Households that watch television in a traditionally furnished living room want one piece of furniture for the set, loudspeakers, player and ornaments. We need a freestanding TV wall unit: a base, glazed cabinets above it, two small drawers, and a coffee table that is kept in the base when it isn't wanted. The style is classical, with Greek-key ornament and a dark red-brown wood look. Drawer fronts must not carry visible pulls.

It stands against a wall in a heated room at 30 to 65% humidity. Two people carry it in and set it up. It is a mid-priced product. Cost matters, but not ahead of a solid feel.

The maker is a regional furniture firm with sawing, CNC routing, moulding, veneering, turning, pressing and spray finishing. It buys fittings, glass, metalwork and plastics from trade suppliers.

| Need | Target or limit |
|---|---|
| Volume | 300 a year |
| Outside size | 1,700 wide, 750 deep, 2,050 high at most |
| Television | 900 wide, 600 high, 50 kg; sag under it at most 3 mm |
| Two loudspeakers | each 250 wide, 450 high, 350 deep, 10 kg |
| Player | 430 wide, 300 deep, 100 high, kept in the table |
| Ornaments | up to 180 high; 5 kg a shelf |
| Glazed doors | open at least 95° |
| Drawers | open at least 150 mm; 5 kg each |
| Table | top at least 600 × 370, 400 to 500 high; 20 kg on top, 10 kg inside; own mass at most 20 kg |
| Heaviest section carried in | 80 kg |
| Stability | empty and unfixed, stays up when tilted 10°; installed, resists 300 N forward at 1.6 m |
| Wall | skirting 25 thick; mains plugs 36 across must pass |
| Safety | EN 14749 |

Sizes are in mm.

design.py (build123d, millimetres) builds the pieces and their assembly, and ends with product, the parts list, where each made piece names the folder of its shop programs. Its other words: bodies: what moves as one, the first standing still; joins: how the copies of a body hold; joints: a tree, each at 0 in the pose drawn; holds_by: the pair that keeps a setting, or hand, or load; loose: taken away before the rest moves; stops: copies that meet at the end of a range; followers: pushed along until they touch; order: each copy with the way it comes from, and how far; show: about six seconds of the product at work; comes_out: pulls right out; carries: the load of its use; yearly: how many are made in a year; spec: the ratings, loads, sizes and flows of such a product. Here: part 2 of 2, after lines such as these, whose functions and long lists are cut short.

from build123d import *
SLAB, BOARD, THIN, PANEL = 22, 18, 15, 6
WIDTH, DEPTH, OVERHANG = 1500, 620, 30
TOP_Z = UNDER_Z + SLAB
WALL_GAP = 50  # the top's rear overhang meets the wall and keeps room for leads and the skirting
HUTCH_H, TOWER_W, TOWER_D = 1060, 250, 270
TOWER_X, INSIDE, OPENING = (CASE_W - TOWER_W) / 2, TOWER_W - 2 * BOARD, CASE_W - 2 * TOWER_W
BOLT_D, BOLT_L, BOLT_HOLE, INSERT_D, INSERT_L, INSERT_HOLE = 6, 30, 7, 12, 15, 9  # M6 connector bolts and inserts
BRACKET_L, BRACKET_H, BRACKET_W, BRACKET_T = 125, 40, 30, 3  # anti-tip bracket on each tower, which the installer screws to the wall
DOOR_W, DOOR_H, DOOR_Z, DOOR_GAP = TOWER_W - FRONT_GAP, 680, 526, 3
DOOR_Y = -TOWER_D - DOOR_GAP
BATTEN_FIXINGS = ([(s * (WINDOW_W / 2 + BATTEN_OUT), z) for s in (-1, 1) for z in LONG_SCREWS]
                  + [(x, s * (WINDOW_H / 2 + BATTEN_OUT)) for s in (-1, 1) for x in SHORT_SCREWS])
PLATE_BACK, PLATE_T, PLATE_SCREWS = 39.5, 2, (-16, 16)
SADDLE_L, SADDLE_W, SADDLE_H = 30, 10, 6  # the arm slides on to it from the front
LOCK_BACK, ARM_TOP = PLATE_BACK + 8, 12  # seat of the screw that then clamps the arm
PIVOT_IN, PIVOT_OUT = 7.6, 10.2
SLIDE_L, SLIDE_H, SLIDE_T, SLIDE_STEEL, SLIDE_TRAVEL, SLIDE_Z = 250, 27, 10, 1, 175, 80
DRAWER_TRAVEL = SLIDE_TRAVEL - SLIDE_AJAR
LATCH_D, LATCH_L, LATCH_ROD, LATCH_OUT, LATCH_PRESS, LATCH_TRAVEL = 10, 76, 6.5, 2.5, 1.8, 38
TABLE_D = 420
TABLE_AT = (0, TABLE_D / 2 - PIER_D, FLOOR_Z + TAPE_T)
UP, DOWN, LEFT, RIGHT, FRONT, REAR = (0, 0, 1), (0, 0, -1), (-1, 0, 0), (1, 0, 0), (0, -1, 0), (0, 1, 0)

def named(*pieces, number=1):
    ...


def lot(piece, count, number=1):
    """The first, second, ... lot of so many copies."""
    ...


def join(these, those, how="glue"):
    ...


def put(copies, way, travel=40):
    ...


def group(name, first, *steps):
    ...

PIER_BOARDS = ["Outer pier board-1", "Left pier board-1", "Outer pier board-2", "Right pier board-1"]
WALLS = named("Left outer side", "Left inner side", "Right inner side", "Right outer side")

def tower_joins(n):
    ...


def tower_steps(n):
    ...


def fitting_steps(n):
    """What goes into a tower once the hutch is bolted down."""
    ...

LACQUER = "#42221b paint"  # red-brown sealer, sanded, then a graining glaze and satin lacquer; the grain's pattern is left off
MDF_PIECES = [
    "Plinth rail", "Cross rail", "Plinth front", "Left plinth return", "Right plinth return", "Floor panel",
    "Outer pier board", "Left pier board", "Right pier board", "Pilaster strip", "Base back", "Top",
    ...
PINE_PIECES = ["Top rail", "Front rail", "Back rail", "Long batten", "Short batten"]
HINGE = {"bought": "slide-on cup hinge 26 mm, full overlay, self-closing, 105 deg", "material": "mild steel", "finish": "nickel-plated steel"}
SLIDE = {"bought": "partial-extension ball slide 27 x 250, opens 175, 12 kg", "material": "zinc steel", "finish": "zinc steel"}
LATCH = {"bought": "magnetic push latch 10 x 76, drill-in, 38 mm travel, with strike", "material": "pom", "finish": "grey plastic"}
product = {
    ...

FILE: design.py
    "pieces": {
        **{name: {"folder": name.lower().replace(" ", "_"), "material": material, "finish": LACQUER}
           for material, names in (("MDF", MDF_PIECES), ("pine", PINE_PIECES)) for name in names},
        "Pane": {"bought": "tempered glass pane 161 x 583 x 4, ground edges", "material": "glass", "finish": "clear", "grams": 940},
        "Knob": {"bought": "square cabinet knob 38 x 38, M4", "material": "zinc", "finish": "nickel", "inside": "black paint", "grams": 70,
                 "threads": [{"male": False, "d": 4, "pitch": 0.7, "from": [0, 0, 0], "to": [0, 0, 10]}]},
        "Hinge plate": {**HINGE, "bought": "mounting plate for a 26 mm slide-on hinge, screws 32 apart", "grams": 14,
                        "threads": [{"male": False, "d": 4, "pitch": 0.7, "from": [LOCK_BACK, 0, 0], "to": [LOCK_BACK, 0, PLATE_T + SADDLE_H]}]},
        "Hinge arm": {**HINGE, "grams": 26}, "Hinge cup": {**HINGE, "grams": 13},
        "Slide rail": {**SLIDE, "grams": 74}, "Slide runner": {**SLIDE, "grams": 56},
        "Latch barrel": {**LATCH, "grams": 4.7}, "Latch plunger": {**LATCH, "grams": 3.2},
        "Latch strike": {**LATCH, "material": "zinc steel", "finish": "zinc steel", "grams": 1.9},
        "Hutch screw": {"bought": "furniture connector bolt M6 x 30, 4 mm hex socket, zinc steel", "material": "zinc steel", "finish": "zinc steel", "grams": 7.2,
                        "threads": [{"male": True, "d": BOLT_D, "pitch": 1, "from": [0, 0, -BOLT_L], "to": [0, 0, -2]}]},
        "Insert": {"bought": "screw-in furniture nut M6 x 15, flush, wood thread 12", "material": "zinc alloy", "finish": "zinc", "grams": 2.1,
                   "threads": [{"male": False, "d": BOLT_D, "pitch": 1, "from": [0, 0, -INSERT_L], "to": [0, 0, -4]},
                               {"male": True, "d": INSERT_D, "pitch": -3.5, "from": [0, 0, 0], "to": [0, 0, -INSERT_L]}]},
        "Wall bracket": {"bought": "anti-tip angle bracket 125 x 40 x 30 x 3", "material": "zinc steel", "finish": "zinc steel", "grams": 110},
        "Knob screw": {"bought": "ISO7045 M4x25"}, "Lock screw": {"bought": "ISO7045 M4x8"}, "Bracket screw": {"bought": "WOOD 4x16"},
        "Plate screw": {"bought": "WOOD 3.5x16"}, "Rail screw": {"bought": "WOOD 3.5x16"},
        "Cup screw": {"bought": "WOOD 3.5x12"}, "Runner screw": {"bought": "WOOD 3.5x12"},
        "Batten screw": {"bought": "WOOD 2x16"}, "Bumper": {"bought": "FOOT 10x3"},
        "Dowel": {"bought": "wood dowel 8 x 30, beech, fluted", "material": "beech", "finish": "beech", "grams": 1},
        "Shelf pin": {"bought": "shelf support pin 5 x 16, steel, 15 kg", "material": "mild steel", "finish": "nickel", "grams": 2.7},
        "Glide": {"bought": "knock-in furniture glide 18 x 5, ribbed stem for a 6 mm hole", "material": "PA6", "finish": "black plastic", "grams": 2},
        "Glide tape": {"bought": "self-adhesive nylon glide tape 12 x 2, cut from the roll", "material": "PA6", "finish": "black plastic", "grams": 11},
    },
    "bodies": {
        "case": ["Floor panel-1"],
        **{f"{hand} door": named("Door", "Pane", "Knob", "Knob screw", number=n) + lot("Batten screw", len(BATTEN_FIXINGS), n) + lot("Cup screw", 4, n)
           + [copy for piece in ("Long batten", "Short batten", "Hinge cup", "Bumper") for copy in lot(piece, 2, n)]
           for n, hand in ((1, "left"), (2, "right"))},
        **{f"{hand} drawer": named("Drawer front", "Left drawer side", "Right drawer side", "Drawer back", "Drawer bottom", "Latch strike", number=n)
           + lot("Slide runner", 2, n) + lot("Runner screw", 6, n) for n, hand in ((1, "left"), (2, "right"))},
        "left latch": ["Latch plunger-1"], "right latch": ["Latch plunger-2"],
        "table": named("Table top", "Table soffit", "Table shelf") + lot("Table outer leg", 2) + lot("Table inner leg", 2)
        + lot("Table head strip", 2) + lot("Table leg strip", 4) + lot("Glide tape", 4),
    },
    "joins": [
        # plinth and floor
        *join(lot("Plinth rail", 2), lot("Cross rail", 4)),
        *join(named("Plinth front"), ["Plinth rail-2"] + named("Left plinth return", "Right plinth return")),
        ["Left plinth return-1", "Cross rail-1", "glue"], ["Right plinth return-1", "Cross rail-3", "glue"],
        *[j for n in (1, 2) for j in join(lot("Glide", 3, n), lot("Plinth rail", 1, n), "press")],
        *[j for n in (1, 2, 3, 4) for j in join(lot("Cross rail", 1, n), lot("Dowel", 2, n))],
        *join(named("Floor panel"), lot("Plinth rail", 2) + lot("Cross rail", 4) + lot("Dowel", 16) + PIER_BOARDS + named("Base back")),
        # piers and top
        *[j for k, board in enumerate(PIER_BOARDS)
          for j in join([board], lot("Dowel", 2, 5 + k) + lot("Dowel", 2, 9 + k) + lot("Pilaster strip", 2, 1 + k // 2) + named("Front rail", "Top"))],
        *join(PIER_BOARDS[1::2], lot("Top rail", 2) + named("Base back")),
        *join(named("Top"), lot("Dowel", 8, 3) + lot("Top rail", 2) + named("Front rail", "Base back", "Apron front", "Left apron return", "Right apron return")),
        *join(named("Apron front"), named("Front rail", "Left apron return", "Right apron return")),
        ["Left apron return-1", "Outer pier board-1", "glue"], ["Right apron return-1", "Outer pier board-2", "glue"],
        # hutch
        *tower_joins(1), *tower_joins(2),
        *join(lot("Bridge board", 2), WALLS[1:3] + named("Fascia", "Centre back")), *join(WALLS[1:3], named("Centre back")),
        ["Back rail-1", "Centre back-1", "glue"], *join(named("Top"), lot("Dowel", 2, 17)),
        # table
        *join(named("Table soffit", "Table shelf"), lot("Table inner leg", 2)), *join(named("Table top"), lot("Table outer leg", 2)),
        *join(lot("Table head strip", 2), named("Table top", "Table soffit") + lot("Table outer leg", 2)),
        *[j for n in (1, 2) for leg, tape in (("Table outer leg", n), ("Table inner leg", n + 2))
          for j in join(lot(leg, 1, n), lot("Table leg strip", 2, n) + lot("Glide tape", 1, tape))],
    ],
    "joints": [
        *[{"name": f"{hand} door", "type": "hinge", "on": "case", "moves": f"{hand} door", "axis": [0, 0, s], "range": [0, 105],
           "at": [s * (TOWER_X + INSIDE / 2 + PIVOT_OUT), DOOR_Y - PIVOT_IN, TOP_Z + DOOR_Z],
           "holds_by": named("Hinge cup", "Hinge arm", number=2 + s)}
          for s, hand in ((-1, "left"), (1, "right"))],
        *[{"name": f"{hand} drawer", "type": "slide", "on": "case", "moves": f"{hand} drawer", "axis": FRONT, "range": [-LATCH_PRESS, DRAWER_TRAVEL],
           "at": [s * TOWER_X, -TOWER_D, TOP_Z + SLIDE_Z], "comes_out": True}  # the slides' catches end the range; a firm pull frees it
          for s, hand in ((-1, "left"), (1, "right"))],
        *[{"name": f"{hand} latch", "type": "slide", "on": "case", "moves": f"{hand} latch", "axis": FRONT, "range": [-LATCH_PRESS, LATCH_TRAVEL],
           "at": [s * TOWER_X, -TOWER_D, TOP_Z + BOARD / 2]}  # its spring and heart cam are inside the barrel
          for s, hand in ((-1, "left"), (1, "right"))],
        # the table has no guides: it slides for a third of its depth, and is lifted out from there
        {"name": "table", "type": "slide", "on": "case", "moves": "table", "at": TABLE_AT, "axis": FRONT, "range": [0, 500], "loose": True},
    ],
    "stops": [
        {"joint": "left door", "at": 0, "between": ["Bumper-1", "Left inner side-1"]},
        {"joint": "right door", "at": 0, "between": ["Bumper-3", "Right inner side-1"]},
    ],
    "followers": [{"joint": f"{hand} latch", "between": named("Latch plunger", "Latch strike", number=n), "toward": 1}
                  for n, hand in ((1, "left"), (2, "right"))],

    "order": [
        {"put": ["Plinth rail-1"]}, put(lot("Cross rail", 4), FRONT), put(["Plinth rail-2"], FRONT), put(lot("Glide", 6), DOWN),
        put(named("Plinth front"), FRONT), put(named("Left plinth return"), LEFT), put(named("Right plinth return"), RIGHT),
        put(lot("Dowel", 8, 1), UP), put(named("Floor panel"), UP), put(lot("Dowel", 8, 2), UP), put(PIER_BOARDS, UP),
        put(lot("Pilaster strip", 4)[::2], FRONT, 100), put(lot("Pilaster strip", 4)[1::2], REAR, 100),
        put(named("Base back"), UP, 650), put(lot("Top rail", 2), UP, 100),
        put(lot("Dowel", 8, 3), UP), put(named("Top"), UP), put(named("Front rail"), DOWN, 100),
        put(named("Apron front"), FRONT), put(named("Left apron return"), LEFT), put(named("Right apron return"), RIGHT),
        *tower_steps(1), *tower_steps(2),
        group("hutch", ["@tower 1"], put(lot("Bridge board", 2), RIGHT), put(named("Centre back"), RIGHT),
              put(["@tower 2"], RIGHT), put(named("Fascia"), FRONT, 120), put(named("Back rail"), REAR)),
        put(lot("Insert", 8) + lot("Dowel", 2, 17), UP), put(["@hutch"], UP),
        {"put": lot("Hutch screw", 8), "path": [[0, 0, 40], [0, -DEPTH, 0]]},
        put(lot("Wall bracket", 2), UP), put(lot("Bracket screw", 4), UP), *fitting_steps(1), *fitting_steps(2),
        group("table", named("Table inner leg"), put(named("Table shelf"), RIGHT), put(["Table inner leg-2"], RIGHT),
              put(named("Table soffit"), UP), put(lot("Table leg strip", 2, 1), LEFT), put(lot("Table leg strip", 2, 2), RIGHT),
              put(lot("Table head strip", 2), UP), put(["Table outer leg-1"], LEFT), put(["Table outer leg-2"], RIGHT),
              put(named("Table top"), UP), put(lot("Glide tape", 4), DOWN)),
        put(["@table"], FRONT, 550),
    ],
    "show": [
        {"move": {"left door": 100, "right door": 100}, "seconds": 1.5},
        {"move": {"left drawer": -LATCH_PRESS, "right drawer": -LATCH_PRESS}, "seconds": 0.3},
        {"move": {"left drawer": LATCH_TRAVEL, "right drawer": LATCH_TRAVEL}, "seconds": 0.4},
        {"move": {"left drawer": DRAWER_TRAVEL, "right drawer": DRAWER_TRAVEL}, "seconds": 0.8},
        {"move": {"table": TABLE_D / 3}, "seconds": 1},
        {"move": {"table": 0, "left drawer": 0, "right drawer": 0}, "seconds": 1},
        {"move": {"left door": 0, "right door": 0}, "seconds": 1},
    ],
    "carries": [{"on": ["Top-1"], "newtons": 500}, {"on": ["Table top-1"], "newtons": 200}, {"on": ["Table shelf-1"], "newtons": 100},
                *[{"on": [copy], "newtons": 50} for copy in lot("Tower shelf", 4) + lot("Drawer bottom", 2)]],
    "spec": {"size": [WIDTH, DEPTH + WALL_GAP, TOP_Z + HUTCH_H + BRACKET_H]},
}
